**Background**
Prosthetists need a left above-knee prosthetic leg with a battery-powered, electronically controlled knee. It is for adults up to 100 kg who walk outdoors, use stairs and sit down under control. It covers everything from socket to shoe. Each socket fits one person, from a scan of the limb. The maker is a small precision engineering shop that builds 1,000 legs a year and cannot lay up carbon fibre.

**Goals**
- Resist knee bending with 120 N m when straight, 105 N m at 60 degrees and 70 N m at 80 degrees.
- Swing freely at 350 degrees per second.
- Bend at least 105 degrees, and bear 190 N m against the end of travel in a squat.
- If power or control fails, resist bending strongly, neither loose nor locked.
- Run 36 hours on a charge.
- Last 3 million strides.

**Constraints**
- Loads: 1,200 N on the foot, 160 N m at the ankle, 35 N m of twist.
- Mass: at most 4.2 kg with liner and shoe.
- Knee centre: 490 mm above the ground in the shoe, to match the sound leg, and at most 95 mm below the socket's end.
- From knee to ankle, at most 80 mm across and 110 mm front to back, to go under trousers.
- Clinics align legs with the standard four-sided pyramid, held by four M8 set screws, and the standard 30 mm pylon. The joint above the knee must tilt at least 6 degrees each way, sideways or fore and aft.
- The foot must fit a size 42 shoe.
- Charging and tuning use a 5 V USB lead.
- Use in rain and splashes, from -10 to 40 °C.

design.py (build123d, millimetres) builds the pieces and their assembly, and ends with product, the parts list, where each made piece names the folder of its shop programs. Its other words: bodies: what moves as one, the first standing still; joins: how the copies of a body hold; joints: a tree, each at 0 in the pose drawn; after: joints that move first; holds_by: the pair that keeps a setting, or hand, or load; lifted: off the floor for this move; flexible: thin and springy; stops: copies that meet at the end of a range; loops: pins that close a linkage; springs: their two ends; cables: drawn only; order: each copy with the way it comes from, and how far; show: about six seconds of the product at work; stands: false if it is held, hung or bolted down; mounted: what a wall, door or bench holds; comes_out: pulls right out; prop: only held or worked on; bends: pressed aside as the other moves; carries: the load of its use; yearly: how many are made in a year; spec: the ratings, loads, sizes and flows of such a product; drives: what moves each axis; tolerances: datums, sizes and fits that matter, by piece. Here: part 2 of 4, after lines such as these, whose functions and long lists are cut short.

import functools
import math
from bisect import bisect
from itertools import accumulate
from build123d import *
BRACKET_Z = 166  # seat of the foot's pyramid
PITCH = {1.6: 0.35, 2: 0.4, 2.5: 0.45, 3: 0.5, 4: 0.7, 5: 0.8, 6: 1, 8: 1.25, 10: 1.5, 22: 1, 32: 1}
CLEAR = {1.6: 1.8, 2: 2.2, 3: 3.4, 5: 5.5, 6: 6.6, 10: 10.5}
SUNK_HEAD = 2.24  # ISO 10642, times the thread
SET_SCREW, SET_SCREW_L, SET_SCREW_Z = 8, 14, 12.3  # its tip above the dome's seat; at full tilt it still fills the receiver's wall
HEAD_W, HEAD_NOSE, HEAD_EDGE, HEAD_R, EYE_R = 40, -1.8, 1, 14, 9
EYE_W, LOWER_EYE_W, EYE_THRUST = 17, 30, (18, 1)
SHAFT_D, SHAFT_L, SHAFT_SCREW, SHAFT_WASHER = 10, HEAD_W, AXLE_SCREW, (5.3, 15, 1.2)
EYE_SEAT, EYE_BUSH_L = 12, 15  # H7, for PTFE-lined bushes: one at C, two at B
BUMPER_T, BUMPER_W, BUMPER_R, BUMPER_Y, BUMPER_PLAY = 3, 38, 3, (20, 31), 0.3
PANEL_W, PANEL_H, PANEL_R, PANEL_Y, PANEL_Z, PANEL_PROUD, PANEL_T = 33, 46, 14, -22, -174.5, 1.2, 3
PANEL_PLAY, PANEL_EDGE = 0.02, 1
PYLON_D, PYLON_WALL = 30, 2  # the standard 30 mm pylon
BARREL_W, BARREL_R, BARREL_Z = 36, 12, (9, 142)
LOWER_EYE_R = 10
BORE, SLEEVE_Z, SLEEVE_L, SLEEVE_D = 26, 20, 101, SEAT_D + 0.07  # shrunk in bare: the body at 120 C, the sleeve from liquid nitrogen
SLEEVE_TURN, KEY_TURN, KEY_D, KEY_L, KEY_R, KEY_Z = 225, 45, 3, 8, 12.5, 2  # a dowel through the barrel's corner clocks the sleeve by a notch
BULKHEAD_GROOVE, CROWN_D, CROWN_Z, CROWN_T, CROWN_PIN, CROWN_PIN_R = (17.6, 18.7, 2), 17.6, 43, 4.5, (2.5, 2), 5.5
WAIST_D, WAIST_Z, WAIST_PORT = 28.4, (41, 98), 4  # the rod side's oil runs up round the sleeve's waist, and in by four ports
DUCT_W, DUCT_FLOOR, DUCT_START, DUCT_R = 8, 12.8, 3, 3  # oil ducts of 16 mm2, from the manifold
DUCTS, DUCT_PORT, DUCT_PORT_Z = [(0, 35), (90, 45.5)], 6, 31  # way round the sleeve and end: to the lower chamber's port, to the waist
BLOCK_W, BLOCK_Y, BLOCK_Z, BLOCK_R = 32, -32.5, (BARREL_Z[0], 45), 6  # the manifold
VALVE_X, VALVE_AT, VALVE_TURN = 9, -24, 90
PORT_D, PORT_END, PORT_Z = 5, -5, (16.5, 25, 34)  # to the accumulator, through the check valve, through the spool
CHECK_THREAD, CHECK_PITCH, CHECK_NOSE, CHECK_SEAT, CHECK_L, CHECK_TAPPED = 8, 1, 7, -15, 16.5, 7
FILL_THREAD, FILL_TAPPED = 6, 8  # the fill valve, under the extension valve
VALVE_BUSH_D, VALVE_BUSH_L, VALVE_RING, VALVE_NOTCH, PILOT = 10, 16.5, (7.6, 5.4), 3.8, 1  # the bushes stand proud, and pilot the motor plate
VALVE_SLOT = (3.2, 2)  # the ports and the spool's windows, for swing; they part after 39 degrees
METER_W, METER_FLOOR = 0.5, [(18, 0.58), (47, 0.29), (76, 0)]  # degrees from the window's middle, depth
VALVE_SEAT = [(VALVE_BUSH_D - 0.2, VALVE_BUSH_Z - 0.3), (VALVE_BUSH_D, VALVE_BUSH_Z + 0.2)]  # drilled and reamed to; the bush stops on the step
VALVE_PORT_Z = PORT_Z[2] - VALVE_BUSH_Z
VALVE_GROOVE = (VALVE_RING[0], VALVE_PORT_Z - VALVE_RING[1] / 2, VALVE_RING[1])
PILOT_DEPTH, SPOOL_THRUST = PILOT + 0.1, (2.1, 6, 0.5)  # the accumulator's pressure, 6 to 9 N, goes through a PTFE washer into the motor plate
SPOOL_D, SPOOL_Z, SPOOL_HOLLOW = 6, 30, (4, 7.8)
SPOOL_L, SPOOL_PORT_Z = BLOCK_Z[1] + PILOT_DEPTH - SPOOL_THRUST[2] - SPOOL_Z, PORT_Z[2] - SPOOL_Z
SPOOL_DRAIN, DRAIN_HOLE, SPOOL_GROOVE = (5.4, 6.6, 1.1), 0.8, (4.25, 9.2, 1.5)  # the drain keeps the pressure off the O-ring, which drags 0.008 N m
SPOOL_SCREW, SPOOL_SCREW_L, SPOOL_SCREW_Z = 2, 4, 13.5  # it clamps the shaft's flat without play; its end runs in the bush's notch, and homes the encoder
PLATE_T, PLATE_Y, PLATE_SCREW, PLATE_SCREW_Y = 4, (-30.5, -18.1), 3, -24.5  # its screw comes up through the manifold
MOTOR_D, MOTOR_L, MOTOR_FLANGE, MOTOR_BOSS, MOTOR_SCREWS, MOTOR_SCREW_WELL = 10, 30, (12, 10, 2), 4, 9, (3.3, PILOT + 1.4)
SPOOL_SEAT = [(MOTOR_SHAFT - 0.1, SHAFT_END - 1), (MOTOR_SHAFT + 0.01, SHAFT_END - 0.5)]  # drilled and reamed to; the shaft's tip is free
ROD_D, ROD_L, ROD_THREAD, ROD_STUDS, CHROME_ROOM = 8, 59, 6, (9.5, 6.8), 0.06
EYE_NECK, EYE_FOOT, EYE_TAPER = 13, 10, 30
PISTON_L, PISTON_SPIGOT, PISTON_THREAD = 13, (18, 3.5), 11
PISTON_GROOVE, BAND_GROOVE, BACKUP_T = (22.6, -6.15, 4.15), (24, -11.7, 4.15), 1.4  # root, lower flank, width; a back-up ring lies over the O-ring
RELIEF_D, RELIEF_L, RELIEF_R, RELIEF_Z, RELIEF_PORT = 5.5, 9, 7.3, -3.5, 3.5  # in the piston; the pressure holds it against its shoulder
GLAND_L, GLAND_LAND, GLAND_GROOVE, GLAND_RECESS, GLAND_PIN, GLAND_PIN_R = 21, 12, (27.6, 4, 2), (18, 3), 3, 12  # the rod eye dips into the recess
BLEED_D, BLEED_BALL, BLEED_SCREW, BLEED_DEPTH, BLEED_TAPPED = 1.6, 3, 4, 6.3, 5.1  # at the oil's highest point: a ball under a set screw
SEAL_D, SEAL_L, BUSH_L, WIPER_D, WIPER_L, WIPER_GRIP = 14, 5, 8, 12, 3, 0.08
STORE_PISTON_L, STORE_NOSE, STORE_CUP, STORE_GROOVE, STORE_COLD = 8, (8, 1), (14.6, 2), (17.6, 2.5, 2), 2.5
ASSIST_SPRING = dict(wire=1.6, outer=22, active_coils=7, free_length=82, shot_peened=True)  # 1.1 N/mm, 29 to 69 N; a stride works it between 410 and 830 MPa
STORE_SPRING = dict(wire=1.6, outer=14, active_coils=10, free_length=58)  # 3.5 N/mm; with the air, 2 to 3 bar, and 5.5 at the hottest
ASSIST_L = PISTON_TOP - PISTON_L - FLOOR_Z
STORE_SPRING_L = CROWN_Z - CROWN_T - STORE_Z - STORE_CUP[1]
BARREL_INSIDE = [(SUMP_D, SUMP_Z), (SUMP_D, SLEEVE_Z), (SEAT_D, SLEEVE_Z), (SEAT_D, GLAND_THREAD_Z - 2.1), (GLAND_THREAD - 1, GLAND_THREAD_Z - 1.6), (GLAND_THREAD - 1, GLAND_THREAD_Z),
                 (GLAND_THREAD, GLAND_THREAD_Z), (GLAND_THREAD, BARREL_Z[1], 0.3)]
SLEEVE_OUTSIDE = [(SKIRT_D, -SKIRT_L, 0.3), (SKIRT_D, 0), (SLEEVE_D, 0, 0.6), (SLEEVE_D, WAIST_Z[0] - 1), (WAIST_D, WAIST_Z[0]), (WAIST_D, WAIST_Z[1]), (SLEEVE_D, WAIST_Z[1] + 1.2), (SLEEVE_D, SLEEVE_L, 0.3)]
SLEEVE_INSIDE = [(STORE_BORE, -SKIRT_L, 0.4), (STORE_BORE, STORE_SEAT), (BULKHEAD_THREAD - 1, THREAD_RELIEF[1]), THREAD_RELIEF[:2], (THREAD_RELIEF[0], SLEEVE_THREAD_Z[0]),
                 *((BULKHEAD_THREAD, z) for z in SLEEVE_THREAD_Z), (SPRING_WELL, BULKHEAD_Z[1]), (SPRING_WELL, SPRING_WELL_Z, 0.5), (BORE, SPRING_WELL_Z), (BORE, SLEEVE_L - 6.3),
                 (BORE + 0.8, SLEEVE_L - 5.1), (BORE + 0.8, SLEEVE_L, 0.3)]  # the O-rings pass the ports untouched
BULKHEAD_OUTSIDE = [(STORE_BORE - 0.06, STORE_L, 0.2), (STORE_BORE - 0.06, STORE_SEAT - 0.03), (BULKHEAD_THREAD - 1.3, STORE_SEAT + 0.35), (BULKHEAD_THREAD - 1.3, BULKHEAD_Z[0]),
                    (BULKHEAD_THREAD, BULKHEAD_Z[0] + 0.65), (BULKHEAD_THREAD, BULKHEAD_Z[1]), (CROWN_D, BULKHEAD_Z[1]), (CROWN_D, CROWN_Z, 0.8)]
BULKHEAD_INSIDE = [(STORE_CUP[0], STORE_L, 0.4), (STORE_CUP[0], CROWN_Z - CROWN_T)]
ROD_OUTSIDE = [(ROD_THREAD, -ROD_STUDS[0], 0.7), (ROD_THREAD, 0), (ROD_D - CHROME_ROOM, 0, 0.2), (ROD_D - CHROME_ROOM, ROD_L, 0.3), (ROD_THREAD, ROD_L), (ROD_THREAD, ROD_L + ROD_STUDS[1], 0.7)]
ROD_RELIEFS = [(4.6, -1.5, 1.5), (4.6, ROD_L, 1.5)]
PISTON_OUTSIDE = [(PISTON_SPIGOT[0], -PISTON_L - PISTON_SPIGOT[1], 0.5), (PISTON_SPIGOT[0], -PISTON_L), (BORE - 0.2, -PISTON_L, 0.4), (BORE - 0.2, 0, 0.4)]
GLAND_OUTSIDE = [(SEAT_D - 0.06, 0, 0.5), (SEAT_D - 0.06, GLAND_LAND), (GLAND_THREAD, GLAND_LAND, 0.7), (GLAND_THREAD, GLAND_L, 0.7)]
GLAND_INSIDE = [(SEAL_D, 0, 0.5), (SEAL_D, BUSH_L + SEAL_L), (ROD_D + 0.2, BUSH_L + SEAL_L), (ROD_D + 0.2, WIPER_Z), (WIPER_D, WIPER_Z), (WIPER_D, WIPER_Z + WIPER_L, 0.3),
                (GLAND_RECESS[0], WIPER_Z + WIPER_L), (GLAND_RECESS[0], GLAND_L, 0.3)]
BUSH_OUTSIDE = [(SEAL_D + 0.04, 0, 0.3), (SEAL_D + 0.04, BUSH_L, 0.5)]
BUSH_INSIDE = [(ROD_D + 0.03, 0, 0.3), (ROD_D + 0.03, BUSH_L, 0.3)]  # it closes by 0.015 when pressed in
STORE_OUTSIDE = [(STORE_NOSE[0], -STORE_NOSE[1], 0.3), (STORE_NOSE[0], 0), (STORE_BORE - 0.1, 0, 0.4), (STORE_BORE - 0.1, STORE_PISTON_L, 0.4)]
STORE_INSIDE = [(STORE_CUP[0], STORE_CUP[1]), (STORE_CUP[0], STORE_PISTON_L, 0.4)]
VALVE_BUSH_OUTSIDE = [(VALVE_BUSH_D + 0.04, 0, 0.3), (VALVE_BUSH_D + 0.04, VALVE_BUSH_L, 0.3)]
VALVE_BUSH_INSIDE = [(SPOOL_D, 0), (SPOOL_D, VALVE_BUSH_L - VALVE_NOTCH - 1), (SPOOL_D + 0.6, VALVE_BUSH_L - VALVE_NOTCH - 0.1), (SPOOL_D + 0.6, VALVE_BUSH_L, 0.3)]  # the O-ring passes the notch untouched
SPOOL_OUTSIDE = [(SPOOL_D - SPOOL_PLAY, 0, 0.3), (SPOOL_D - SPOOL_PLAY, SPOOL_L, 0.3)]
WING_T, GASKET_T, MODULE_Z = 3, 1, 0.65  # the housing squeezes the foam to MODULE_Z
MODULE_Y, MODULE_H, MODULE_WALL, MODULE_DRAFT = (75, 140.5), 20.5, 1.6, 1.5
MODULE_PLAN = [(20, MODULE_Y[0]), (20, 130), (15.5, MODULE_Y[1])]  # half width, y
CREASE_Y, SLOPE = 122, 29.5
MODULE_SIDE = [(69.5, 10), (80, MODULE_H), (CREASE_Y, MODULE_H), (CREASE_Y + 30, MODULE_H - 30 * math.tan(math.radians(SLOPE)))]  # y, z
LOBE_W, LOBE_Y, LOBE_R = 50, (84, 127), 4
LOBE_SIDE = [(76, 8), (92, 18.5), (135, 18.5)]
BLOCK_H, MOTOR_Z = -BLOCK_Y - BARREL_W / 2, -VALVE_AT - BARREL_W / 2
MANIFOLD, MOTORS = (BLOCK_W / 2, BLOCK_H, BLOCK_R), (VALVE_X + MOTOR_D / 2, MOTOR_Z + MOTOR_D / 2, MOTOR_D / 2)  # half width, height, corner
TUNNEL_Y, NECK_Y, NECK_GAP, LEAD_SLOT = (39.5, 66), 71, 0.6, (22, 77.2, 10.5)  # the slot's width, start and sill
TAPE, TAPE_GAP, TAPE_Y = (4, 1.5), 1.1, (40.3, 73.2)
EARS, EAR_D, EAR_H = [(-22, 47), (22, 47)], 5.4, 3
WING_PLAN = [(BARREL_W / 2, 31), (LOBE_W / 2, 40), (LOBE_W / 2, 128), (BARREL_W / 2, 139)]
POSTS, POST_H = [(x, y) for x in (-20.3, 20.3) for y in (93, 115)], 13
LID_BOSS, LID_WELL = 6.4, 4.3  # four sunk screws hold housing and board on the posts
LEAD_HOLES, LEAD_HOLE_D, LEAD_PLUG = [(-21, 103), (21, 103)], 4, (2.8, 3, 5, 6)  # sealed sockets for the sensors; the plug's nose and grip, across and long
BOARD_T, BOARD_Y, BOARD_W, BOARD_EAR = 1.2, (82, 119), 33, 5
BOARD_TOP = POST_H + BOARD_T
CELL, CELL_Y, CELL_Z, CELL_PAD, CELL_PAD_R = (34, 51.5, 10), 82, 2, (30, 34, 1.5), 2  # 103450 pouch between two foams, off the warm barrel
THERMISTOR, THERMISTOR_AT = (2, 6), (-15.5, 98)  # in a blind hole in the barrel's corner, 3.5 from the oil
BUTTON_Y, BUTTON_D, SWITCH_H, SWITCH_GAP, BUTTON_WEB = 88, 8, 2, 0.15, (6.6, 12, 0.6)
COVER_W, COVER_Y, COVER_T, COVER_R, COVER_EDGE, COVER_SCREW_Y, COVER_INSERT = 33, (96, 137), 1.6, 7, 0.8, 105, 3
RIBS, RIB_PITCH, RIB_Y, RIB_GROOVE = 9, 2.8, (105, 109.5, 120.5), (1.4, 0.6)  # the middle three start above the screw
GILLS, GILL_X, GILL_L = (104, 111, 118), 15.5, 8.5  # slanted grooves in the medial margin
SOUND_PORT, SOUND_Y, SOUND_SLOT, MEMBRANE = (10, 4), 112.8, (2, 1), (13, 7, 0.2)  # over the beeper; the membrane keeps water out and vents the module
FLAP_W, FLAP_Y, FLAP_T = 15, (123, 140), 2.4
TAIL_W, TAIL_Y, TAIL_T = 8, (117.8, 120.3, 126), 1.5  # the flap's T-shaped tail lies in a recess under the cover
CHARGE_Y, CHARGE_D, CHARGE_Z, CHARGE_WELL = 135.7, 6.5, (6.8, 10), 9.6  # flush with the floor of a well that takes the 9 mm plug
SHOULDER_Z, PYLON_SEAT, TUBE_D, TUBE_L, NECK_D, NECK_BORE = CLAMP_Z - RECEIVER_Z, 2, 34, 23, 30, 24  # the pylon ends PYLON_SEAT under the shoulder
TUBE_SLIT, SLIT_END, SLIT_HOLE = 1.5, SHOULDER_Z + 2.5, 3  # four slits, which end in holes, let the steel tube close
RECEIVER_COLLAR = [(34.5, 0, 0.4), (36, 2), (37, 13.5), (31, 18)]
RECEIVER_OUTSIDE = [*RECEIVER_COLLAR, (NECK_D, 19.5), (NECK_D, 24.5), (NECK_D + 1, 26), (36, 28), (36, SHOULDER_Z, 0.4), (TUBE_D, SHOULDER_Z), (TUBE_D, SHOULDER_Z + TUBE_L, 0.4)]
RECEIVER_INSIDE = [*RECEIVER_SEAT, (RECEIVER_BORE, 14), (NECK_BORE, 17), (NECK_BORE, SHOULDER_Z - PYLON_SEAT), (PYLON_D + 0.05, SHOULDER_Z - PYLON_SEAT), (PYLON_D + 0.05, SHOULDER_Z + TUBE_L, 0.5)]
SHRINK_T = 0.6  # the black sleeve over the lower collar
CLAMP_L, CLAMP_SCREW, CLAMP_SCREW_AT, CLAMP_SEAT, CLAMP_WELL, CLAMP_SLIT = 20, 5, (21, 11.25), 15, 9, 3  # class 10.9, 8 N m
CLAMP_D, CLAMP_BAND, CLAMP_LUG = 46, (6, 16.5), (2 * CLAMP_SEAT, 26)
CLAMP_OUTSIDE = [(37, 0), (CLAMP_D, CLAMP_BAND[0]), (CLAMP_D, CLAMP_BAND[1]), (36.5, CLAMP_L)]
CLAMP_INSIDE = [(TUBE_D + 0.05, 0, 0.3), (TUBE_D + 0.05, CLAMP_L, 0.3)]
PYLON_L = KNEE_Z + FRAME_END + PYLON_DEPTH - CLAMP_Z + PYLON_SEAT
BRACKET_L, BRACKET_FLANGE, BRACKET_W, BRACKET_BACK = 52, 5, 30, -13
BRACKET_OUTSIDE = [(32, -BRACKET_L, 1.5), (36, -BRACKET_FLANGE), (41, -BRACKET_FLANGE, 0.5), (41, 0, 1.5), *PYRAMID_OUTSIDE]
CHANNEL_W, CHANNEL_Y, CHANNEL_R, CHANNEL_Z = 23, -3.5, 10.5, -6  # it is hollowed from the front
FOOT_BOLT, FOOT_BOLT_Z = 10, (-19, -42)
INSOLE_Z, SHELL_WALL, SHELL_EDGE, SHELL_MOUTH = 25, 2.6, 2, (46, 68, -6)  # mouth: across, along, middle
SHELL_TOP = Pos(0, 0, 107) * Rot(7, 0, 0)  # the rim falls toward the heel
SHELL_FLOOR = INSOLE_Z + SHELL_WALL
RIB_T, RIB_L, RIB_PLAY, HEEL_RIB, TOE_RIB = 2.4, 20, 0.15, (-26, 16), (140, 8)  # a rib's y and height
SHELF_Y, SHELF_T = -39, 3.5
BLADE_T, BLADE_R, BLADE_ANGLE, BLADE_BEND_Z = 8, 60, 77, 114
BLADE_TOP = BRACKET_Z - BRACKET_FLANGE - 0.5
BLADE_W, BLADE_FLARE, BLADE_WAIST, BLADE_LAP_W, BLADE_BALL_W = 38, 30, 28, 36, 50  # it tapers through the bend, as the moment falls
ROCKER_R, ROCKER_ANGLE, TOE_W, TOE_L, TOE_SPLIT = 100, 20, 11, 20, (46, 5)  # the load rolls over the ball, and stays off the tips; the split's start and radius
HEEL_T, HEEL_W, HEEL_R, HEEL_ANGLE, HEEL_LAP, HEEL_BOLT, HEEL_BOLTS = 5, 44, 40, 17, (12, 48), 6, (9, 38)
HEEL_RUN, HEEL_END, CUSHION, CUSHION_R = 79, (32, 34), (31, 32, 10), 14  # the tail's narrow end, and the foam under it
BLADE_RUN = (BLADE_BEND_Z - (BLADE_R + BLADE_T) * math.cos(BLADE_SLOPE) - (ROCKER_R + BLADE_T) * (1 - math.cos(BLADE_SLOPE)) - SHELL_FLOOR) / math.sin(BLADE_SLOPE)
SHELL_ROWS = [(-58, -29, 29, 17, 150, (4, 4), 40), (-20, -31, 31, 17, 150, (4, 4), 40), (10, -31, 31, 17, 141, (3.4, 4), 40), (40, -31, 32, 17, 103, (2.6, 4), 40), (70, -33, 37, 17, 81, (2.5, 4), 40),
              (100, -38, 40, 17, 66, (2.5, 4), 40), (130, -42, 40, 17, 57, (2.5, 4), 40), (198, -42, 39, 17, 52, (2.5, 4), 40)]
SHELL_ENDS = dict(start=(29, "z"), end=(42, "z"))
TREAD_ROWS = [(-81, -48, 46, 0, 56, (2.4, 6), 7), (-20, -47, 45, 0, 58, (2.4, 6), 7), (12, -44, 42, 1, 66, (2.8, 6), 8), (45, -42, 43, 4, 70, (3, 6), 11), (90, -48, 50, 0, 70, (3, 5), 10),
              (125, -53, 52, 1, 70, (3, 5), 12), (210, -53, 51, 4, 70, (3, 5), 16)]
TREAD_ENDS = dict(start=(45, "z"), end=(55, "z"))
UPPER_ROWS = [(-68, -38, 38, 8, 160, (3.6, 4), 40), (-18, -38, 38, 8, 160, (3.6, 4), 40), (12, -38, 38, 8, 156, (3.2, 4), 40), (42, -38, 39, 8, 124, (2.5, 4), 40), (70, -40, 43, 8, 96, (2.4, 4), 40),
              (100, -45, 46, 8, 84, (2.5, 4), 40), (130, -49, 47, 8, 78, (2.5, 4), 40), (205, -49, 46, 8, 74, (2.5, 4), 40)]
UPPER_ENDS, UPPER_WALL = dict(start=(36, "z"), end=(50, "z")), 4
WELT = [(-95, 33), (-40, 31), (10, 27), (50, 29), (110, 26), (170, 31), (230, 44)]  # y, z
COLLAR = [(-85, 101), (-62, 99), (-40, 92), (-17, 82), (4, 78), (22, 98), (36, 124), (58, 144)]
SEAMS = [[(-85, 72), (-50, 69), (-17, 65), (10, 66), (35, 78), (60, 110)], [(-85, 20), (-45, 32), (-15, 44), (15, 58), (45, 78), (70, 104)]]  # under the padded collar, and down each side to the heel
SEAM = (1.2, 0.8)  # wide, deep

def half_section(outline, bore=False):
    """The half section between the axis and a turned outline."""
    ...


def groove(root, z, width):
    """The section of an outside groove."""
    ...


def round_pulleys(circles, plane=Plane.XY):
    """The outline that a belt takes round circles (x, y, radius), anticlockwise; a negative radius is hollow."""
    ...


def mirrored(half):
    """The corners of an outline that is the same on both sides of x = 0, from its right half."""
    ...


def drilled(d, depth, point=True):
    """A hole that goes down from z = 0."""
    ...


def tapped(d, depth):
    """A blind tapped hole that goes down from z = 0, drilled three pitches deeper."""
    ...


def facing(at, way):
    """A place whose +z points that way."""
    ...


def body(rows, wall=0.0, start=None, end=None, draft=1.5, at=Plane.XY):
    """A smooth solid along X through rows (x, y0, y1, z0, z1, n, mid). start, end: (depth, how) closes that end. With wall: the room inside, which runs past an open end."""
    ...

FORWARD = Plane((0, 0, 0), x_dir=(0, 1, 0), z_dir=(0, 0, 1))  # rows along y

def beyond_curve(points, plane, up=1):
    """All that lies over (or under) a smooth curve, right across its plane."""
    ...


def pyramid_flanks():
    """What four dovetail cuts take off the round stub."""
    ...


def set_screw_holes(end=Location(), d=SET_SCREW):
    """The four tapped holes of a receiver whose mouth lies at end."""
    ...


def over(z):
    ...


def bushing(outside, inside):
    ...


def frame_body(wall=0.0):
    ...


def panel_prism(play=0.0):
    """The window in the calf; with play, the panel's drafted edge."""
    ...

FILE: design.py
def panel_outside():
    """The panel, before the frame's hollow is taken off its back."""
    with BuildPart() as plug:
        add(panel_prism(PANEL_PLAY) & frame_body(-PANEL_PROUD))
        fillet([e for e in plug.edges() if e.bounding_box().max.Y < PANEL_Y - 1 and abs(e.center().X) > 0.1], PANEL_EDGE)
    return plug.part


def make_calf_panel():
    with BuildPart() as panel:
        add(panel_outside())
        add(frame_body(PANEL_T - PANEL_PROUD), mode=Mode.SUBTRACT)
    return panel.part


def make_bumper():
    with BuildPart() as bumper:
        with BuildSketch():
            RectangleRounded(BUMPER_W, BUMPER_Y[1] - BUMPER_Y[0], BUMPER_R)
        extrude(amount=BUMPER_T, taper=2)
    return bumper.part


def make_pylon():
    with BuildPart() as pylon:
        with BuildSketch():
            Circle(PYLON_D / 2)
            Circle(PYLON_D / 2 - PYLON_WALL, mode=Mode.SUBTRACT)
        extrude(amount=PYLON_L)
    return pylon.part


def clamp_outline():
    """The clamp's band with the pinch bolt's lug."""
    with BuildSketch(Plane.XY.offset(CLAMP_BAND[0])) as sketch:
        Circle(CLAMP_D / 2)
        with Locations((CLAMP_SEAT, 0)):
            Rectangle(*CLAMP_LUG, align=(Align.MAX, Align.MIN))
        fillet(sketch.vertices().group_by(Axis.Y)[-1], 1)
        fillet([v for v in sketch.vertices() if PYLON_D / 2 < v.Y < CLAMP_D / 2], 3.2)
    return sketch.sketch


def make_tube_clamp():
    with BuildPart() as clamp:
        revolve(half_section(CLAMP_OUTSIDE), Axis.Z)
        extrude(clamp_outline(), CLAMP_BAND[1] - CLAMP_BAND[0], dir=(0, 0, 1))
        revolve(half_section(CLAMP_INSIDE, True), Axis.Z, mode=Mode.SUBTRACT)
        Box(CLAMP_SLIT, CLAMP_D, CLAMP_L, align=(Align.CENTER, Align.MIN, Align.MIN), mode=Mode.SUBTRACT)  # slit and pinch bolt lie in front
        for x, way, d in ((CLAMP_SEAT, -1, CLAMP_WELL), (0, -1, CLEAR[CLAMP_SCREW]), (0, 1, CLAMP_SCREW)):
            with Locations(facing((x, *CLAMP_SCREW_AT), (way, 0, 0))):
                add(drilled(d, 25, False), mode=Mode.SUBTRACT)
    return clamp.part


SLIT_ENDS = [Pos(0, 0, SLIT_END) * Rot(0, 0, turn) for turn in (0, 90)]


def make_foot_receiver():
    with BuildPart() as receiver:
        add(bushing(RECEIVER_OUTSIDE, RECEIVER_INSIDE))
        add(set_screw_holes(), mode=Mode.SUBTRACT)
        with Locations(*SLIT_ENDS):
            Box(TUBE_SLIT, TUBE_D, TUBE_L, align=(Align.CENTER, Align.CENTER, Align.MIN), mode=Mode.SUBTRACT)
            Cylinder(SLIT_HOLE / 2, TUBE_D, rotation=(90, 0, 0), mode=Mode.SUBTRACT)
    return receiver.part


def make_collar_sleeve():  # shrunk on, and punched for the set screws
    collar = [p[:2] for p in RECEIVER_COLLAR]
    with BuildPart() as sleeve:
        add(bushing([(d + 2 * SHRINK_T, z) for d, z in collar], collar))
        add(set_screw_holes(d=SET_SCREW + 0.4), mode=Mode.SUBTRACT)
    return sleeve.part


# ======== Damper

MODULE = Pos(0, -BARREL_W / 2, 0) * Rot(90, 0, 0)  # the module's place on the damper
KEY = Rot(0, 0, KEY_TURN) * facing((KEY_R, 0, SLEEVE_Z + KEY_Z), (1, 0, 0))  # the inner end of the sleeve's dowel


def wing_outline(bottom=BARREL_Z[0], top=BARREL_Z[1]):
    """The damper's back with the flange that the module sits on."""
    side = [(BARREL_W / 2, bottom), *WING_PLAN, (BARREL_W / 2, top)]
    with BuildSketch() as sketch:
        Polygon(*mirrored(side), align=None)
        fillet([v for v in sketch.vertices() if bottom < v.Y < top], 5)
    return sketch.sketch


def make_cylinder_body():
    with BuildPart() as cylinder:
        with BuildSketch(Plane.XY.offset(BARREL_Z[0])) as barrel:
            Rectangle(BARREL_W, BARREL_W)
            fillet(barrel.vertices().group_by(Axis.Y)[-1], BARREL_R)
        extrude(amount=BARREL_Z[1] - BARREL_Z[0])
        extrude(MODULE * wing_outline(), WING_T, dir=(0, 1, 0))
        with BuildSketch(Plane.XY.offset(BLOCK_Z[0])) as block:
            with Locations((0, BLOCK_Y)):
                Rectangle(BLOCK_W, -BLOCK_Y - BARREL_W / 2, align=(Align.CENTER, Align.MIN))
            fillet(block.vertices().group_by(Axis.Y)[0], BLOCK_R)
        extrude(amount=BLOCK_Z[1] - BLOCK_Z[0])
        extrude(round_pulleys([(0, 0, LOWER_EYE_R), (LOWER_EYE_R, BARREL_Z[0], 0), (-LOWER_EYE_R, BARREL_Z[0], 0)], Plane.YZ), LOWER_EYE_W / 2, both=True)
        add(eye_bore(LOWER_EYE_W), mode=Mode.SUBTRACT)
        revolve(half_section(BARREL_INSIDE, True), Axis.Z, mode=Mode.SUBTRACT)
        for x in (-VALVE_X, VALVE_X):
            with Locations((x, VALVE_AT, BLOCK_Z[1])):  # the gallery, and the bush's seat
                for d, z in ((PORT_D, BLOCK_Z[0]), *VALVE_SEAT):
                    add(drilled(d, BLOCK_Z[1] - z, False), mode=Mode.SUBTRACT)
            with Locations(*(facing((x, BLOCK_Y, z), (0, -1, 0)) for z in PORT_Z)):
                add(drilled(PORT_D, PORT_END - BLOCK_Y, False), mode=Mode.SUBTRACT)
            with Locations(facing((x, BLOCK_Y, PORT_Z[1]), (0, -1, 0))):
                for d, depth in ((CHECK_NOSE, CHECK_SEAT - BLOCK_Y), (CHECK_THREAD, CHECK_TAPPED)):
                    add(drilled(d, depth, False), mode=Mode.SUBTRACT)
        for x, y, d, depth in ((VALVE_X, VALVE_AT, FILL_THREAD, FILL_TAPPED), (0, PLATE_SCREW_Y, CLEAR[PLATE_SCREW], BLOCK_Z[1] - BLOCK_Z[0])):
            with Locations(facing((x, y, BLOCK_Z[0]), (0, 0, -1))):
                add(drilled(d, depth, False), mode=Mode.SUBTRACT)
        with Locations(KEY * Pos(0, 0, KEY_L + 1)):
            add(drilled(KEY_D - 0.03, KEY_L, False), mode=Mode.SUBTRACT)
        for spots, d in ((POSTS + EARS, 2), (LEAD_HOLES, LEAD_HOLE_D)):
            with Locations(*(MODULE * Pos(*spot) for spot in spots)):
                add(drilled(d, WING_T, False), mode=Mode.SUBTRACT)
        with Locations(MODULE * Pos(*THERMISTOR_AT)):
            add(drilled(THERMISTOR[0] + 0.1, THERMISTOR[1]), mode=Mode.SUBTRACT)
    return cylinder.part


def eye_bore(width):
    """The seat of an eye's bushes, along x."""
    with BuildPart() as bore:
        revolve(half_section([(EYE_SEAT, -width / 2, 0.3), (EYE_SEAT, width / 2, 0.3)], True), Axis.Z)
    return Rot(0, 90, 0) * bore.part


def duct(turn, end):
    with BuildSketch(Plane.YZ.rotated((0, 0, turn)).offset(DUCT_FLOOR)) as floor:
        with Locations((0, DUCT_START)):
            RectangleRounded(DUCT_W, end - DUCT_START, DUCT_R, align=(Align.CENTER, Align.MIN))
    return floor.sketch


def key_notch():
    with BuildSketch(Plane.YZ.rotated((0, 0, KEY_TURN - SLEEVE_TURN)).offset(KEY_R - 0.2)) as floor:
        SlotCenterPoint((0, -KEY_Z), (0, KEY_Z + 0.2), KEY_D + 0.2)
    return floor.sketch


def make_cylinder_sleeve():
    with BuildPart() as sleeve:
        revolve(half_section(SLEEVE_OUTSIDE), Axis.Z)
        revolve(half_section(SLEEVE_INSIDE, True), Axis.Z, mode=Mode.SUBTRACT)
        extrude(key_notch(), 4, mode=Mode.SUBTRACT)
        for turn, end in DUCTS:
            extrude(duct(turn, end), 3, mode=Mode.SUBTRACT)
            with Locations(Rot(0, 0, turn) * facing((0, 0, WAIST_Z[1]), (1, 0, 0))):
                Hole(WAIST_PORT / 2, SLEEVE_D)
        with Locations(facing((DUCT_FLOOR, 0, DUCT_PORT_Z), (1, 0, 0))):
            add(drilled(DUCT_PORT, 4, False), mode=Mode.SUBTRACT)
    return sleeve.part


def make_bulkhead():
    with BuildPart() as bulkhead:
        add(bushing(BULKHEAD_OUTSIDE, BULKHEAD_INSIDE))
        revolve(groove(*BULKHEAD_GROOVE), Axis.Z, mode=Mode.SUBTRACT)
        with Locations((0, 0, CROWN_Z)), PolarLocations(CROWN_PIN_R, 2):  # for a pin spanner
            add(drilled(*CROWN_PIN), mode=Mode.SUBTRACT)
    return bulkhead.part


def make_piston_rod():
    with BuildPart() as rod:
        revolve(half_section(ROD_OUTSIDE), Axis.Z)
        for relief in ROD_RELIEFS:
            revolve(groove(*relief), Axis.Z, mode=Mode.SUBTRACT)
    return rod.part


EYE_SIDE = [(0, 0, EYE_R), (-EYE_FOOT / 2, -EYE_NECK, 0), (EYE_FOOT / 2, -EYE_NECK, 0)]
EYE_BACK = [(EYE_FOOT / 2, -EYE_NECK), (EYE_W / 2, (EYE_W - EYE_FOOT) / 2 / math.tan(math.radians(EYE_TAPER)) - EYE_NECK), (EYE_W / 2, EYE_R + 1)]


def make_rod_eye():
    with BuildPart() as eye:
        extrude(round_pulleys(EYE_SIDE, Plane.YZ), EYE_W / 2, both=True)
        with BuildSketch(Plane.XZ):
            Polygon(*mirrored(EYE_BACK), align=None)
        extrude(amount=EYE_R + 1, both=True, mode=Mode.INTERSECT)
        add(eye_bore(EYE_W), mode=Mode.SUBTRACT)
        add(drilled(ROD_THREAD, EYE_NECK, False), mode=Mode.SUBTRACT)
    return eye.part


def make_piston():
    with BuildPart() as piston:
        revolve(half_section(PISTON_OUTSIDE), Axis.Z)
        for ring in (PISTON_GROOVE, BAND_GROOVE):
            revolve(groove(*ring), Axis.Z, mode=Mode.SUBTRACT)
        add(tapped(ROD_THREAD, PISTON_THREAD), mode=Mode.SUBTRACT)  # blind, so no oil passes the thread
        with Locations(facing((RELIEF_R, 0, RELIEF_Z), (0, 0, 1))):
            Hole(RELIEF_PORT / 2)
            add(drilled(RELIEF_D, 2 * PISTON_L, False), mode=Mode.SUBTRACT)
    return piston.part


def make_gland():
    with BuildPart() as gland:
        add(bushing(GLAND_OUTSIDE, GLAND_INSIDE))
        revolve(groove(*GLAND_GROOVE), Axis.Z, mode=Mode.SUBTRACT)
        with Locations((0, 0, GLAND_L)), PolarLocations(GLAND_PIN_R, 2):  # for a pin spanner
            add(drilled(GLAND_PIN, 4), mode=Mode.SUBTRACT)
        with Locations((0, GLAND_PIN_R, GLAND_L)):  # the bleed
            Hole(BLEED_D / 2)
            add([drilled(BLEED_SCREW - PITCH[BLEED_SCREW], BLEED_DEPTH), drilled(BLEED_SCREW, BLEED_TAPPED, False)], mode=Mode.SUBTRACT)
    return gland.part


def make_guide_bush():
    return bushing(BUSH_OUTSIDE, BUSH_INSIDE)


def make_accumulator_piston():
    with BuildPart() as piston:
        add(bushing(STORE_OUTSIDE, STORE_INSIDE))
        revolve(groove(*STORE_GROOVE), Axis.Z, mode=Mode.SUBTRACT)
    return piston.part


def valve_slot(z):
    with BuildSketch(Plane.YZ) as sketch:
        with Locations((0, z)):
            SlotOverall(*VALVE_SLOT, rotation=90)
    return sketch.sketch

def make_valve_bush():
    with BuildPart() as bush:
        add(bushing(VALVE_BUSH_OUTSIDE, VALVE_BUSH_INSIDE))
        revolve(groove(*VALVE_GROOVE), Axis.Z, mode=Mode.SUBTRACT)
        extrude(valve_slot(VALVE_PORT_Z), VALVE_BUSH_D, both=True, mode=Mode.SUBTRACT)
        with Locations((SPOOL_SCREW / 2, -SPOOL_SCREW / 2, VALVE_BUSH_L)):  # the notch's flanks stop the spool, open and shut
            Box(VALVE_BUSH_D, VALVE_BUSH_D, VALVE_NOTCH, align=(Align.MAX, Align.MIN, Align.MAX), mode=Mode.SUBTRACT)
    return bush.part


DRAIN_Z = SPOOL_DRAIN[1] + SPOOL_DRAIN[2] / 2


def meter_floor():
    """The floor of a metering groove, from the window to where it runs out."""
    return Edge.make_three_point_arc(*(Vector(SPOOL_OUTSIDE[0][0] / 2 - depth, 0).rotate(Axis.Z, -angle) for angle, depth in METER_FLOOR))


def make_valve_spool():
    with BuildSketch() as meter:
        with BuildLine():
            floor = meter_floor()
            add(floor)
            Polyline(floor @ 1, 2 * (floor @ 1), 2 * (floor @ 0), floor @ 0)
        make_face()
    with BuildPart() as spool:
        revolve(half_section(SPOOL_OUTSIDE), Axis.Z)
        for ring in (SPOOL_DRAIN, SPOOL_GROOVE):
            revolve(groove(*ring), Axis.Z, mode=Mode.SUBTRACT)
        with Locations(facing((0, 0, 0), (0, 0, -1))):
            add(drilled(*SPOOL_HOLLOW, False), mode=Mode.SUBTRACT)
        extrude(valve_slot(SPOOL_PORT_Z), SPOOL_D, both=True, mode=Mode.SUBTRACT)
        for place in PolarLocations(0, 2):
            extrude(Pos(0, 0, SPOOL_PORT_Z) * place * meter.sketch, METER_W / 2, both=True, mode=Mode.SUBTRACT)
        with Locations(facing((0, 0, DRAIN_Z), (1, 0, 0))):
            Hole(DRAIN_HOLE / 2)
        with Locations((0, 0, SPOOL_L)):
            add([drilled(d, SPOOL_L - z, False) for d, z in SPOOL_SEAT], mode=Mode.SUBTRACT)
        with Locations(facing((0, SPOOL_D / 2, SPOOL_SCREW_Z), (0, 1, 0))):
            add(drilled(SPOOL_SCREW, SPOOL_D / 2, False), mode=Mode.SUBTRACT)
    return spool.part


PILOT_D = VALVE_BUSH_D + 0.08
MOTOR_SCREW_X = [x + s * MOTOR_SCREWS / 2 for x in (-VALVE_X, VALVE_X) for s in (-1, 1)]


def motor_plate_outline():
    with BuildSketch() as sketch:
        with Locations((0, PLATE_Y[0])):
            RectangleRounded(BLOCK_W, PLATE_Y[1] - PLATE_Y[0], 2, align=(Align.CENTER, Align.MIN))
    return sketch.sketch


def make_motor_plate():
    with BuildPart() as plate:
        extrude(motor_plate_outline(), PLATE_T)
        with Locations(*(facing((x, VALVE_AT, 0), (0, 0, -1)) for x in (-VALVE_X, VALVE_X))):
            CounterBoreHole(MOTOR_BOSS / 2 + 0.01, PILOT_D / 2, PILOT_DEPTH)
        with Locations((0, PLATE_SCREW_Y)):
            Hole(PLATE_SCREW / 2)
        with Locations(*(facing((x, VALVE_AT, 0), (0, 0, -1)) for x in MOTOR_SCREW_X)):
            CounterBoreHole(CLEAR[1.6] / 2, MOTOR_SCREW_WELL[0] / 2, MOTOR_SCREW_WELL[1])
    return plate.part


def coil(size, length):
    with BuildPart() as spring:
        with BuildSketch():
            Circle(size["outer"] / 2)
            Circle(size["outer"] / 2 - size["wire"], mode=Mode.SUBTRACT)
        extrude(amount=length)
    return spring.part


def make_extension_spring():
    return coil(ASSIST_SPRING, ASSIST_L)


def make_accumulator_spring():
    return coil(STORE_SPRING, STORE_SPRING_L)


# ======== Rear module

def under(side, drop=0.0):
    """All that lies under a side outline (y, z) of the module, or under the same moved inward by drop."""
    with BuildPart() as slab:
        with BuildSketch(Plane.YZ):
            Polygon((side[0][0], -20), (side[-1][0], -20), *side[::-1], align=None)
            if drop:
                offset(amount=-drop, kind=Kind.INTERSECTION)
        extrude(amount=40, both=True)
    return slab.part


def arch(size, gap, y):
    """The section of the manifold or of the two motors at y, gap larger, with drafted sides."""
    half, top, corner = (v + gap for v in size)
    with BuildSketch(Plane.XZ.offset(-y)) as sketch:
        Polygon(*mirrored([(half, MODULE_Z), (half - (top - MODULE_Z) * math.tan(math.radians(1)), top)]), align=None)
        fillet(sketch.vertices().sort_by(Axis.Y)[-2:], corner)
    return sketch.sketch


def motor_cover_body(wall=0.0):
    """The motor cover's drafted outside, or the room inside it."""
    tunnel, neck = (MANIFOLD, TAPE_GAP + MODULE_WALL - wall), (MOTORS, NECK_GAP + MODULE_WALL - wall)
    start, shoulder, throat = TUNNEL_Y[0] - wall, TUNNEL_Y[1] - wall / 3, NECK_Y - wall / 3
    with BuildPart() as cover:
        extrude(arch(*tunnel, start), shoulder - start, dir=(0, 1, 0))
        loft([arch(*tunnel, shoulder), arch(*neck, throat)], ruled=True)
        extrude(arch(*neck, throat), CELL_Y - throat + 1, dir=(0, 1, 0))
        split(bisect_by=Plane((0, CELL_Y - wall, CELL_Z), z_dir=Vector(0, -1, 0).rotate(Axis.X, 1)))
    return cover.part


def make_motor_cover():
    with BuildPart() as cover:
        add(motor_cover_body())
        with BuildSketch(Plane.XY.offset(MODULE_Z)):
            with Locations((0, EARS[0][1])):
                SlotOverall(2 * EARS[1][0] + EAR_D, EAR_D)
        extrude(amount=EAR_H - MODULE_Z)
        with Locations(*EARS):  # feet that bear on the flange, through the gasket
            Cylinder(2, MODULE_Z, align=(Align.CENTER, Align.CENTER, Align.MIN))
            Hole(CLEAR[2] / 2)
        add(motor_cover_body(MODULE_WALL), mode=Mode.SUBTRACT)
        with Locations((0, *LEAD_SLOT[1:])):
            Box(LEAD_SLOT[0], CELL_Y, MODULE_H, align=(Align.CENTER, Align.MIN, Align.MIN), mode=Mode.SUBTRACT)
    return cover.part


@functools.cache
def module_body(wall=0.0):
    """The module's drafted outside, or the room inside it."""
    lobe = [(LOBE_W / 2, y) for y in LOBE_Y]
    with BuildPart() as module:
        for plan, side, edge in ((MODULE_PLAN, MODULE_SIDE, 2.5), (lobe, LOBE_SIDE, 2.2)):
            with BuildPart():
                with BuildSketch(Plane.XY.offset(MODULE_Z)) as sketch:
                    Polygon(*mirrored(plan), align=None)
                    offset(amount=-wall, kind=Kind.INTERSECTION)
                    fillet(sketch.vertices(), LOBE_R - wall)
                extrude(amount=MODULE_H + 2, taper=MODULE_DRAFT)
                add(under(side, wall), mode=Mode.INTERSECT)
                roof = [f for f in faces() if f.normal_at().Z > 0.5]
                fillet([e for f in roof for e in f.edges() if sum(any(e.is_same(o) for o in g.edges()) for g in roof) == 1], edge - wall)
    return module.part


def flap_tail(play=0.0, deeper=0.0):
    """The flap's tail; with play, its recess in the housing."""
    head, neck = FLAP_W / 2 + play, TAIL_W / 2 + play
    with BuildPart() as tail:
        with BuildSketch():
            Polygon(*mirrored([(head, TAIL_Y[0] - play), (head, TAIL_Y[1] + play), (neck, TAIL_Y[1] + play), (neck, TAIL_Y[2] + play)]), align=None)
        extrude(amount=MODULE_H)
        add(under(MODULE_SIDE), mode=Mode.INTERSECT)
        add(under(MODULE_SIDE, TAIL_T + deeper), mode=Mode.SUBTRACT)
    return tail.part


@functools.cache
def module_room():
    """The room inside the module, round its bosses."""
    with BuildPart() as room:
        add(module_body(MODULE_WALL))
        extrude(arch(MOTORS, NECK_GAP + MODULE_WALL + TAPE_GAP, MODULE_Y[0] - 1), LOBE_R + 2, dir=(0, 1, 0))  # over the motor cover's neck
        for (x, y), d, z in (*((spot, LID_BOSS, BOARD_TOP) for spot in POSTS), ((0, COVER_SCREW_Y), 7.2, MODULE_H - COVER_INSERT - 2),
                             ((0, CHARGE_Y), CHARGE_WELL + 2.6, CHARGE_Z[0] + 0.6)):
            with Locations((x, y, z)):
                Cone(d / 2, d / 2 + 0.3, 20, align=(Align.CENTER, Align.CENTER, Align.MIN), mode=Mode.SUBTRACT)
        add(flap_tail(1.2, 1.2), mode=Mode.SUBTRACT)
    return room.part


def module_openings():
    """Holes and recesses in the module's back."""
    with BuildPart() as holes:
        with BuildSketch():
            with Locations((0, SOUND_Y)):
                SlotOverall(*SOUND_PORT)
            with Locations((0, BUTTON_Y)):
                Circle(BUTTON_D / 2)
        extrude(amount=MODULE_H + 2)
        for y, z, d in ((COVER_SCREW_Y, MODULE_H - COVER_INSERT - 1, 3.87), (CHARGE_Y, CHARGE_Z[0], CHARGE_D + 0.04), (CHARGE_Y, CHARGE_Z[1], CHARGE_WELL)):  # drafted seats
            with Locations((0, y, z)):
                Cone(d / 2, d / 2 + 0.15, 15, align=(Align.CENTER, Align.CENTER, Align.MIN))
        with Locations(*((x, y, BOARD_TOP) for x, y in POSTS)):
            Cylinder(CLEAR[2] / 2 + 0.05, MODULE_WALL, align=(Align.CENTER, Align.CENTER, Align.MIN))
            with Locations((0, 0, MODULE_WALL)):
                Cone(LID_WELL / 2, LID_WELL / 2 + 0.12, 7, align=(Align.CENTER, Align.CENTER, Align.MIN))
        add(flap_tail(0.1))
    return holes.part


def make_module_housing():
    with BuildPart() as housing:
        add(module_body())
        add([module_room(), module_openings()], mode=Mode.SUBTRACT)
    return housing.part


def on_module(plan, thickness, top):
    """A drafted plate that lies on the module's back."""
    with BuildPart() as plate:
        extrude(Pos(0, 0, top) * plan, 16, dir=(0, 0, -1), taper=-1)
        add(under(MODULE_SIDE, -thickness), mode=Mode.INTERSECT)
        add(under(MODULE_SIDE), mode=Mode.SUBTRACT)
    return plate.part


def make_ribbed_cover():
    half, notch = COVER_W / 2, FLAP_W / 2 + 0.6
    with BuildSketch() as plan:
        Polygon(*mirrored([(half, COVER_Y[0]), (half, CREASE_Y + 5), (notch + 2.5, COVER_Y[1]), (notch, COVER_Y[1]), (notch, CREASE_Y + 0.4)]), align=None)
        fillet(plan.vertices().group_by(Axis.Y)[0], COVER_R)
        fillet([v for v in plan.vertices() if abs(v.Y - CREASE_Y - 5) < 0.01], 8)
    top = MODULE_H + COVER_T
    with BuildPart() as cover:
        add(on_module(plan.sketch, COVER_T, top + 0.5))
        fillet([e for e in cover.edges().group_by(Axis.Z)[-1] if e.center().Y < CREASE_Y - 1], COVER_EDGE)
        with BuildSketch(Plane.XY.offset(top)):
            for k in range(-(RIBS // 2), RIBS // 2 + 1):
                start = RIB_Y[abs(k) < 2]
                with Locations((k * RIB_PITCH, (start + RIB_Y[2]) / 2)):
                    SlotOverall(RIB_Y[2] - start, RIB_GROOVE[0], rotation=90)
            with Locations(*((GILL_X, y) for y in GILLS)):
                SlotOverall(GILL_L, RIB_GROOVE[0], rotation=-55)
        extrude(amount=-RIB_GROOVE[1], mode=Mode.SUBTRACT)
        with BuildSketch(Plane.XY.offset(MODULE_H)):  # its spigot in the sound port keeps it from turning
            with Locations((0, SOUND_Y)):
                SlotOverall(SOUND_PORT[0] - 0.3, SOUND_PORT[1] - 0.3)
        extrude(amount=-1)
        with BuildSketch(Plane.XY.offset(top)):  # sound slots over the beeper
            with Locations((0, SOUND_Y)), GridLocations(RIB_PITCH, 0, 3, 1):
                SlotOverall(*SOUND_SLOT, rotation=90)
        extrude(amount=-COVER_T - 1, mode=Mode.SUBTRACT)
        with Locations((0, COVER_SCREW_Y, top)):
            Hole(CLEAR[3] / 2)
    return cover.part


def make_charge_flap():
    with BuildSketch() as plan:
        with Locations((0, FLAP_Y[0])):
            RectangleRounded(FLAP_W, FLAP_Y[1] - FLAP_Y[0], 2, align=(Align.CENTER, Align.MIN))
    with BuildPart() as flap:
        add(on_module(plan.sketch, FLAP_T, MODULE_H + FLAP_T + 1))
        add(flap_tail())
        with Locations((0, CHARGE_Y, CHARGE_Z[1] + 0.3)):  # the plug in the socket's well
            Cylinder(CHARGE_WELL / 2 + 0.2, 12, align=(Align.CENTER, Align.CENTER, Align.MIN))
        add(under(MODULE_SIDE, -FLAP_T), mode=Mode.INTERSECT)
    return flap.part


BUTTON_FOOT, BUTTON_SEAT = BOARD_TOP + SWITCH_H + SWITCH_GAP, MODULE_H - MODULE_WALL
BUTTON_OUTSIDE = [(3, BUTTON_FOOT), (3, BUTTON_SEAT - 1), (BUTTON_WEB[1] + 2, BUTTON_SEAT - 1), (BUTTON_WEB[1] + 2, BUTTON_SEAT), (BUTTON_D - 0.4, BUTTON_SEAT), (BUTTON_D - 0.4, MODULE_H + 0.9, 0.6)]


def make_mode_button():  # only its rim is bonded to the housing
    with BuildPart() as button:
        revolve(half_section(BUTTON_OUTSIDE), Axis.Z)
        with BuildSketch(Plane.XY.offset(BUTTON_SEAT - BUTTON_WEB[2])):
            Circle(BUTTON_WEB[1] / 2)
            Circle(BUTTON_WEB[0] / 2, mode=Mode.SUBTRACT)
        extrude(amount=-1, mode=Mode.SUBTRACT)
    return button.part


def make_module_gasket():
    with BuildPart() as gasket:
        with BuildSketch():
            add(wing_outline(top=MODULE_Y[1] + 1))
            Rectangle(60, 2 * TUNNEL_Y[0], mode=Mode.SUBTRACT)
            for half, end in ((BLOCK_W / 2 + 0.1, TUNNEL_Y[1] - 2), (MOTORS[0] + 0.3, CELL_Y - MODULE_WALL - 0.3)):  # round manifold and motors
                Rectangle(2 * half, 2 * end, mode=Mode.SUBTRACT)
            SlotCenterPoint((THERMISTOR_AT[0] - 1.5, THERMISTOR_AT[1]), THERMISTOR_AT, THERMISTOR[0] + 0.4, mode=Mode.SUBTRACT)
            for spots, r in ((POSTS, 2.4), (LEAD_HOLES + EARS, 2.1)):
                with Locations(*spots):
                    Circle(r, mode=Mode.SUBTRACT)
        extrude(amount=GASKET_T)
    return gasket.part


def make_sealing_tape():
    with BuildPart() as tape:
        with BuildSketch(Plane.XZ):
            for gap, mode in ((TAPE[1], Mode.ADD), (0, Mode.SUBTRACT)):
                RectangleRounded(BLOCK_W + 2 * gap, 2 * (BLOCK_H + gap), BLOCK_R + gap, mode=mode)
            split(bisect_by=Plane.XZ.offset(-GASKET_T), keep=Keep.BOTTOM)
        extrude(amount=-TAPE[0])
    return tape.part


def make_neck_tape():
    with BuildPart() as tape:
        for gap, mode in ((TAPE[1], Mode.ADD), (0, Mode.SUBTRACT)):
            extrude(arch(MOTORS, NECK_GAP + MODULE_WALL + gap, 0), TAPE[0], dir=(0, 1, 0), mode=mode)
        split(bisect_by=Plane.XY.offset(GASKET_T))
    return tape.part


def make_cell_pad():
    with BuildPart() as pad:
        with BuildSketch():
            RectangleRounded(*CELL_PAD[:2], CELL_PAD_R)
        extrude(amount=CELL_PAD[2])
    return pad.part


def board_outline():
    with BuildSketch() as sketch:
        with Locations((0, BOARD_Y[0])):
            Rectangle(BOARD_W, BOARD_Y[1] - BOARD_Y[0], align=(Align.CENTER, Align.MIN))
        for y in {y for _, y in POSTS}:
            with Locations((0, y)):
                Rectangle(2 * POSTS[-1][0] + BOARD_EAR - 0.2, BOARD_EAR + 0.6)
        fillet(sketch.vertices(), 0.55)
    return sketch.sketch


def make_control_board():
    with BuildPart() as board:
        extrude(board_outline(), BOARD_T)
        with Locations(*POSTS):
            Hole(CLEAR[2] / 2)
    return board.part


# ======== Foot

def bracket_channel():
    with BuildSketch(Plane.XY.offset(CHANNEL_Z)) as sketch:
        with Locations((0, CHANNEL_Y)):
            RectangleRounded(CHANNEL_W, 45, CHANNEL_R, align=(Align.CENTER, Align.MIN))
    return sketch.sketch


def make_foot_bracket():
    with BuildPart() as bracket:
        revolve(half_section(BRACKET_OUTSIDE), Axis.Z)
        add(pyramid_flanks(), mode=Mode.SUBTRACT)
        with BuildSketch(Plane.XY.offset(-BRACKET_FLANGE)):  # the blade's seat, and a flat on each side
            Circle(25)
            with Locations((0, BRACKET_BACK)):
                Rectangle(BRACKET_W, 35, align=(Align.CENTER, Align.MIN), mode=Mode.SUBTRACT)
        extrude(amount=-BRACKET_L, mode=Mode.SUBTRACT)
        extrude(bracket_channel(), -BRACKET_L, mode=Mode.SUBTRACT)
        with Locations(*(facing((0, 0, z), (0, 1, 0)) for z in FOOT_BOLT_Z)):
            Hole(FOOT_BOLT / 2)
    return bracket.part


BLADE_CENTRE = Vector(0, BRACKET_BACK + BLADE_R, BLADE_BEND_Z)
BLADE_SOLE = Pos(BLADE_CENTRE) * Rot(BLADE_ANGLE - 90, 0, 0) * Pos(0, 0, -BLADE_R - BLADE_T)  # the underside where the bend ends; y runs to the toe
ROCKER_CENTRE = BLADE_SOLE * Pos(0, BLADE_RUN, ROCKER_R + BLADE_T)
TOE_SOLE = ROCKER_CENTRE * Rot(ROCKER_ANGLE, 0, 0) * Pos(0, 0, -ROCKER_R - BLADE_T)  # the underside where the rocker ends
TOE_X = (BLADE_BALL_W - TOE_W) / 2
HEEL_CENTRE = BLADE_SOLE * Pos(0, HEEL_LAP[0], -HEEL_T - HEEL_R)
HEEL_SOLE = HEEL_CENTRE * Rot(HEEL_ANGLE, 0, 0) * Pos(0, 0, HEEL_R)  # the underside where its bend ends; -y runs to the heel
HEEL_SPOTS = [Pos(x, HEEL_BOLTS[1]) for x in (-HEEL_BOLTS[0], HEEL_BOLTS[0])]


def blade_upright():
    """The blade above its bend; y runs up from there."""
    with BuildSketch() as sketch:
        Polygon(*mirrored([(BLADE_W / 2, 0), (BRACKET_W / 2, BLADE_FLARE), (BRACKET_W / 2, BLADE_TOP - BLADE_BEND_Z)]), align=None)
        fillet(sketch.vertices().group_by(Axis.Y)[-1], 3)
        with Locations(*((0, BRACKET_Z + z - BLADE_BEND_Z) for z in FOOT_BOLT_Z)):
            Circle(CLEAR[FOOT_BOLT] / 2, mode=Mode.SUBTRACT)
    return sketch.sketch


def blade_arch():
    """The blade from its bend to the rocker, where it forks."""
    ball, gap = BLADE_BALL_W / 2, BLADE_BALL_W / 2 - TOE_W
    with BuildSketch() as sketch:
        Polygon(*mirrored([(BLADE_WAIST / 2, 0), (BLADE_LAP_W / 2, HEEL_BOLTS[1]), (ball, BLADE_RUN)]), align=None)
        Polygon((0, TOE_SPLIT[0]), (gap, BLADE_RUN), (-gap, BLADE_RUN), align=None, mode=Mode.SUBTRACT)
        fillet([v for v in sketch.vertices() if abs(v.X) < 0.01], TOE_SPLIT[1])
        with Locations(*HEEL_SPOTS):
            Circle(CLEAR[HEEL_BOLT] / 2, mode=Mode.SUBTRACT)
    return sketch.sketch


def blade_toes():
    with BuildSketch() as sketch:
        with Locations((-TOE_X, 0), (TOE_X, 0)):
            Rectangle(TOE_W, TOE_L, align=(Align.CENTER, Align.MIN))
        fillet(sketch.vertices().group_by(Axis.Y)[-1], 5)
    return sketch.sketch


def make_foot_blade():
    with BuildPart() as blade:
        with BuildSketch(Plane.XY.offset(BLADE_BEND_Z)):
            with Locations((0, BRACKET_BACK - BLADE_T / 2)):
                Rectangle(BLADE_W + 2, BLADE_T)
        revolve(axis=Axis(BLADE_CENTRE, (1, 0, 0)), revolution_arc=BLADE_ANGLE)
        for k in range(-1, 8):  # the taper
            with BuildSketch(Plane(Pos(BLADE_CENTRE) * Rot(k * BLADE_ANGLE / 6, 0, 0))):
                with Locations((0, -BLADE_R - BLADE_T / 2)):
                    Rectangle(BLADE_W + k * (BLADE_WAIST - BLADE_W) / 6, 2 * BLADE_T)
        loft(mode=Mode.INTERSECT)
        extrude(Plane.XZ.offset(-BRACKET_BACK) * Pos(0, BLADE_BEND_Z) * blade_upright(), BLADE_T, dir=(0, -1, 0))
        extrude(BLADE_SOLE * blade_arch(), BLADE_T, dir=Plane(BLADE_SOLE).z_dir)
        with BuildSketch(Plane(ROCKER_CENTRE * Rot(90, 0, 0))):
            with Locations(*((x, -ROCKER_R - BLADE_T / 2) for x in (-TOE_X, TOE_X))):
                Rectangle(TOE_W, BLADE_T)
        revolve(axis=Axis(ROCKER_CENTRE.position, (1, 0, 0)), revolution_arc=ROCKER_ANGLE)
        extrude(TOE_SOLE * blade_toes(), BLADE_T, dir=Plane(TOE_SOLE).z_dir)
    return blade.part


def heel_lap():
    """The heel spring where it lies under the blade; y as on the blade."""
    with BuildSketch() as sketch:
        Polygon(*mirrored([(HEEL_W / 2, HEEL_LAP[0]), (BLADE_LAP_W / 2, HEEL_LAP[1])]), align=None)
        fillet(sketch.vertices().group_by(Axis.Y)[-1], 6)
    return sketch.sketch


def heel_tail():
    width, length = HEEL_END
    with BuildSketch() as sketch:
        Polygon(*mirrored([(width / 2, -HEEL_RUN), (width / 2, length - HEEL_RUN), (HEEL_W / 2, 0)]), align=None)
        fillet(sketch.vertices().group_by(Axis.Y)[0], CUSHION_R)
    return sketch.sketch


def make_heel_spring():
    with BuildPart() as heel:
        extrude(BLADE_SOLE * heel_lap(), HEEL_T, dir=-Plane(BLADE_SOLE).z_dir)
        with BuildSketch(Plane(HEEL_CENTRE * Rot(90, 0, 0))):
            with Locations((0, HEEL_R + HEEL_T / 2)):
                Rectangle(HEEL_W, HEEL_T)
        revolve(axis=Axis(HEEL_CENTRE.position, (1, 0, 0)), revolution_arc=HEEL_ANGLE)
        extrude(HEEL_SOLE * heel_tail(), HEEL_T, dir=Plane(HEEL_SOLE).z_dir)
        with Locations(*(BLADE_SOLE * spot * Pos(0, 0, -HEEL_T) * Rot(180, 0, 0) for spot in HEEL_SPOTS)):  # the heads lie flush, clear of the shell's floor
            CounterSinkHole(CLEAR[HEEL_BOLT] / 2, SUNK_HEAD * HEEL_BOLT / 2, HEEL_T, 90)
    return heel.part


def make_heel_cushion():
    with BuildPart() as cushion:
        with BuildSketch():
            RectangleRounded(*CUSHION[:2], CUSHION_R)
        extrude(amount=CUSHION[2])
    return cushion.part


@functools.cache
def shell_body():
    with BuildPart() as shell:
        add((body(SHELL_ROWS, at=FORWARD, **SHELL_ENDS) & over(INSOLE_Z)) - SHELL_TOP * over(0))
        fillet(shell.faces().sort_by(Axis.Z)[-1].edges(), SHELL_EDGE)
    return shell.part


@functools.cache
def shell_room():
    with BuildPart() as room:
        add((body(SHELL_ROWS, SHELL_WALL, at=FORWARD, **SHELL_ENDS) & over(SHELL_FLOOR)) - SHELL_TOP * over(-SHELL_WALL))
        with BuildSketch(Plane(SHELL_TOP).offset(-SHELL_WALL - 1)):
            with Locations((0, SHELL_MOUTH[2])):
                RectangleRounded(*SHELL_MOUTH[:2], 18)
        extrude(amount=SHELL_WALL + 3)
        for x, (y, high) in (((HEEL_END[0] + RIB_T) / 2 + RIB_PLAY, HEEL_RIB), (TOE_X - (TOE_W + RIB_T) / 2 - RIB_PLAY, TOE_RIB)):  # beside the heel spring, and between the toes
            with BuildSketch(Plane.XY.offset(SHELL_FLOOR)):
                with Locations((-x, y), (x, y)):
                    SlotOverall(RIB_L, RIB_T, rotation=90)
            extrude(amount=high, taper=0.6, mode=Mode.SUBTRACT)
        with Locations(HEEL_SOLE * Pos(0, SHELF_Y - HEEL_SOLE.position.Y, HEEL_T)):
            Box(100, 30, SHELF_T, align=(Align.CENTER, Align.MAX, Align.MIN), mode=Mode.SUBTRACT)
    return room.part


def make_foot_shell():
    with BuildPart() as shell:
        add(shell_body())
        add(shell_room(), mode=Mode.SUBTRACT)
    return shell.part


@functools.cache
def shoe_room():
    return body(UPPER_ROWS, UPPER_WALL, at=FORWARD, **UPPER_ENDS) & over(INSOLE_Z)


def make_shoe_sole():
    with BuildPart() as sole:
        add(body(TREAD_ROWS, at=FORWARD, **TREAD_ENDS))
        add(beyond_curve(WELT, Plane.YZ), mode=Mode.SUBTRACT)
        add(shoe_room(), mode=Mode.SUBTRACT)
    return sole.part


def make_shoe_upper():
    with BuildPart() as upper:
        add(body(UPPER_ROWS, at=FORWARD, **UPPER_ENDS))
        under_skin = body(UPPER_ROWS, SEAM[1], at=FORWARD, **UPPER_ENDS)
        for seam in SEAMS:
            add(beyond_curve(seam, Plane.YZ) - beyond_curve([(y, z + SEAM[0]) for y, z in seam], Plane.YZ) - under_skin, mode=Mode.SUBTRACT)
        add(shoe_room(), mode=Mode.SUBTRACT)
        add(beyond_curve(WELT, Plane.YZ, -1), mode=Mode.SUBTRACT)
        add(beyond_curve(COLLAR, Plane.YZ), mode=Mode.SUBTRACT)
    return upper.part


# ======== Bought parts

SCREW_KEY = {3: 2.5, 5: 4}
BUTTON_HEAD = {3: (5.7, 1.65, 2), 5: (9.5, 2.75, 3), 10: (17.5, 5.5, 6)}  # across, high, key
CAP_HEAD = {3: 5.5, 5: 8.5}


def screw(outline, key, depth):
    with BuildPart() as part:
        revolve(half_section(outline), Axis.Z)
        with BuildSketch(Plane.XY.offset(outline[-1][1])):
            RegularPolygon(key / 2, 6, major_radius=False)
        extrude(amount=-depth, mode=Mode.SUBTRACT)
    return part.part


def shank(d, length):
    return (d, -length, min(0.12 * d, 0.6))


def cap_screw(d, length):  # ISO 4762
    return screw([shank(d, length), (d, 0), (CAP_HEAD[d], 0), (CAP_HEAD[d], d, 0.1 * d)], SCREW_KEY[d], 0.55 * d)


def button_screw(d, length):  # ISO 7380
    across, high, key = BUTTON_HEAD[d]
    return screw([shank(d, length), (d, 0), (across, 0), (across, 0.15 * high), (1.25 * key, high, "R", 0.55 * across)], key, 0.6 * high)


def sunk_screw(d, length):  # ISO 10642
    return screw([shank(d, length), (d, -(SUNK_HEAD - 1) * d / 2), (SUNK_HEAD * d, 0)], 0.625 * d, 0.44 * d)


def set_screw(d, length):  # ISO 4026
    return screw([shank(d, length), (d, 0)], d / 2, 0.39 * length)


def pan_screw(d, length, across, high):  # ISO 7045 and tapping screws
    return screw([shank(d, length), (d, 0), (across, 0), (across, high, 0.45 * high)], 0.35 * across, 0.5 * high)


def ring(inside, outside, high):
    with BuildPart() as part:
        with BuildSketch():
            Circle(outside / 2)
            Circle(inside / 2, mode=Mode.SUBTRACT)
        extrude(amount=high)
    return part.part


def o_ring(bore, cord):
    with BuildPart() as part:
        Torus((bore + cord) / 2, cord / 2)
    return part.part


def pin(d, length, edge):
    with BuildPart() as part:
        revolve(half_section([(d, 0, edge), (d, length, edge)]), Axis.Z)
    return part.part


def make_lock_nut():  # ISO 7040 M6
    with BuildPart() as nut:
        with BuildSketch():
            RegularPolygon(5, 6, major_radius=False)
        extrude(amount=5.2)
        revolve(half_section([(9.4, 5.2), (9.4, 7, 0.7)]), Axis.Z)
        Hole(HEEL_BOLT / 2)
    return nut.part


def needle_cup(bore, outside, width):
    with BuildPart() as cup:
        Cylinder(outside / 2, width)
        fillet(cup.edges().filter_by(GeomType.CIRCLE), 0.4)
        Cylinder(outside / 2 - 0.5, width - 1, mode=Mode.SUBTRACT)
        Cylinder(bore / 2 + 0.3, width, mode=Mode.SUBTRACT)
    return cup.part


def needles(bore, outside, width):
    middle = bore / 2 + 0.75
    with BuildPart() as cage:
        Cylinder(middle + 0.375, width - 1.2)
        Cylinder(middle - 0.3, width, mode=Mode.SUBTRACT)
        with PolarLocations(middle, round(1.85 * bore)):
            Cylinder(0.74, width - 2.2)
    return cage.part


def make_rod_seal():  # U-cup; the lips open to +z
    r, w, h = ROD_D / 2, (SEAL_D - ROD_D) / 2, SEAL_L - 1
    with BuildPart() as seal:
        with BuildSketch(Plane.XZ):
            Polygon(*((r + a * w, b * h) for a, b in ((0.5, 0.55), (0.3, 1), (0.12, 1), (-0.1, 0.82), (0.05, 0.4), (0.05, 0), (0.95, 0), (0.95, 0.4), (1.1, 0.82), (0.88, 1), (0.7, 1))), align=None)
        revolve(axis=Axis.Z)
    return seal.part


def split_ring(inside, high):
    """A split PTFE ring on the piston."""
    with BuildPart() as band:
        add(ring(inside, BORE - 0.02, high))
        Box(BORE, 0.5, 10, align=(Align.MIN, Align.CENTER, Align.CENTER), mode=Mode.SUBTRACT)
    return band.part


WRAPPED_BUSH_BORE, WRAPPED_BUSH_OD, WRAPPED_BUSH_L, WRAPPED_BUSH_WALL, WRAPPED_BUSH_CH = SHAFT_D, EYE_SEAT, EYE_BUSH_L, 1.0, 0.6
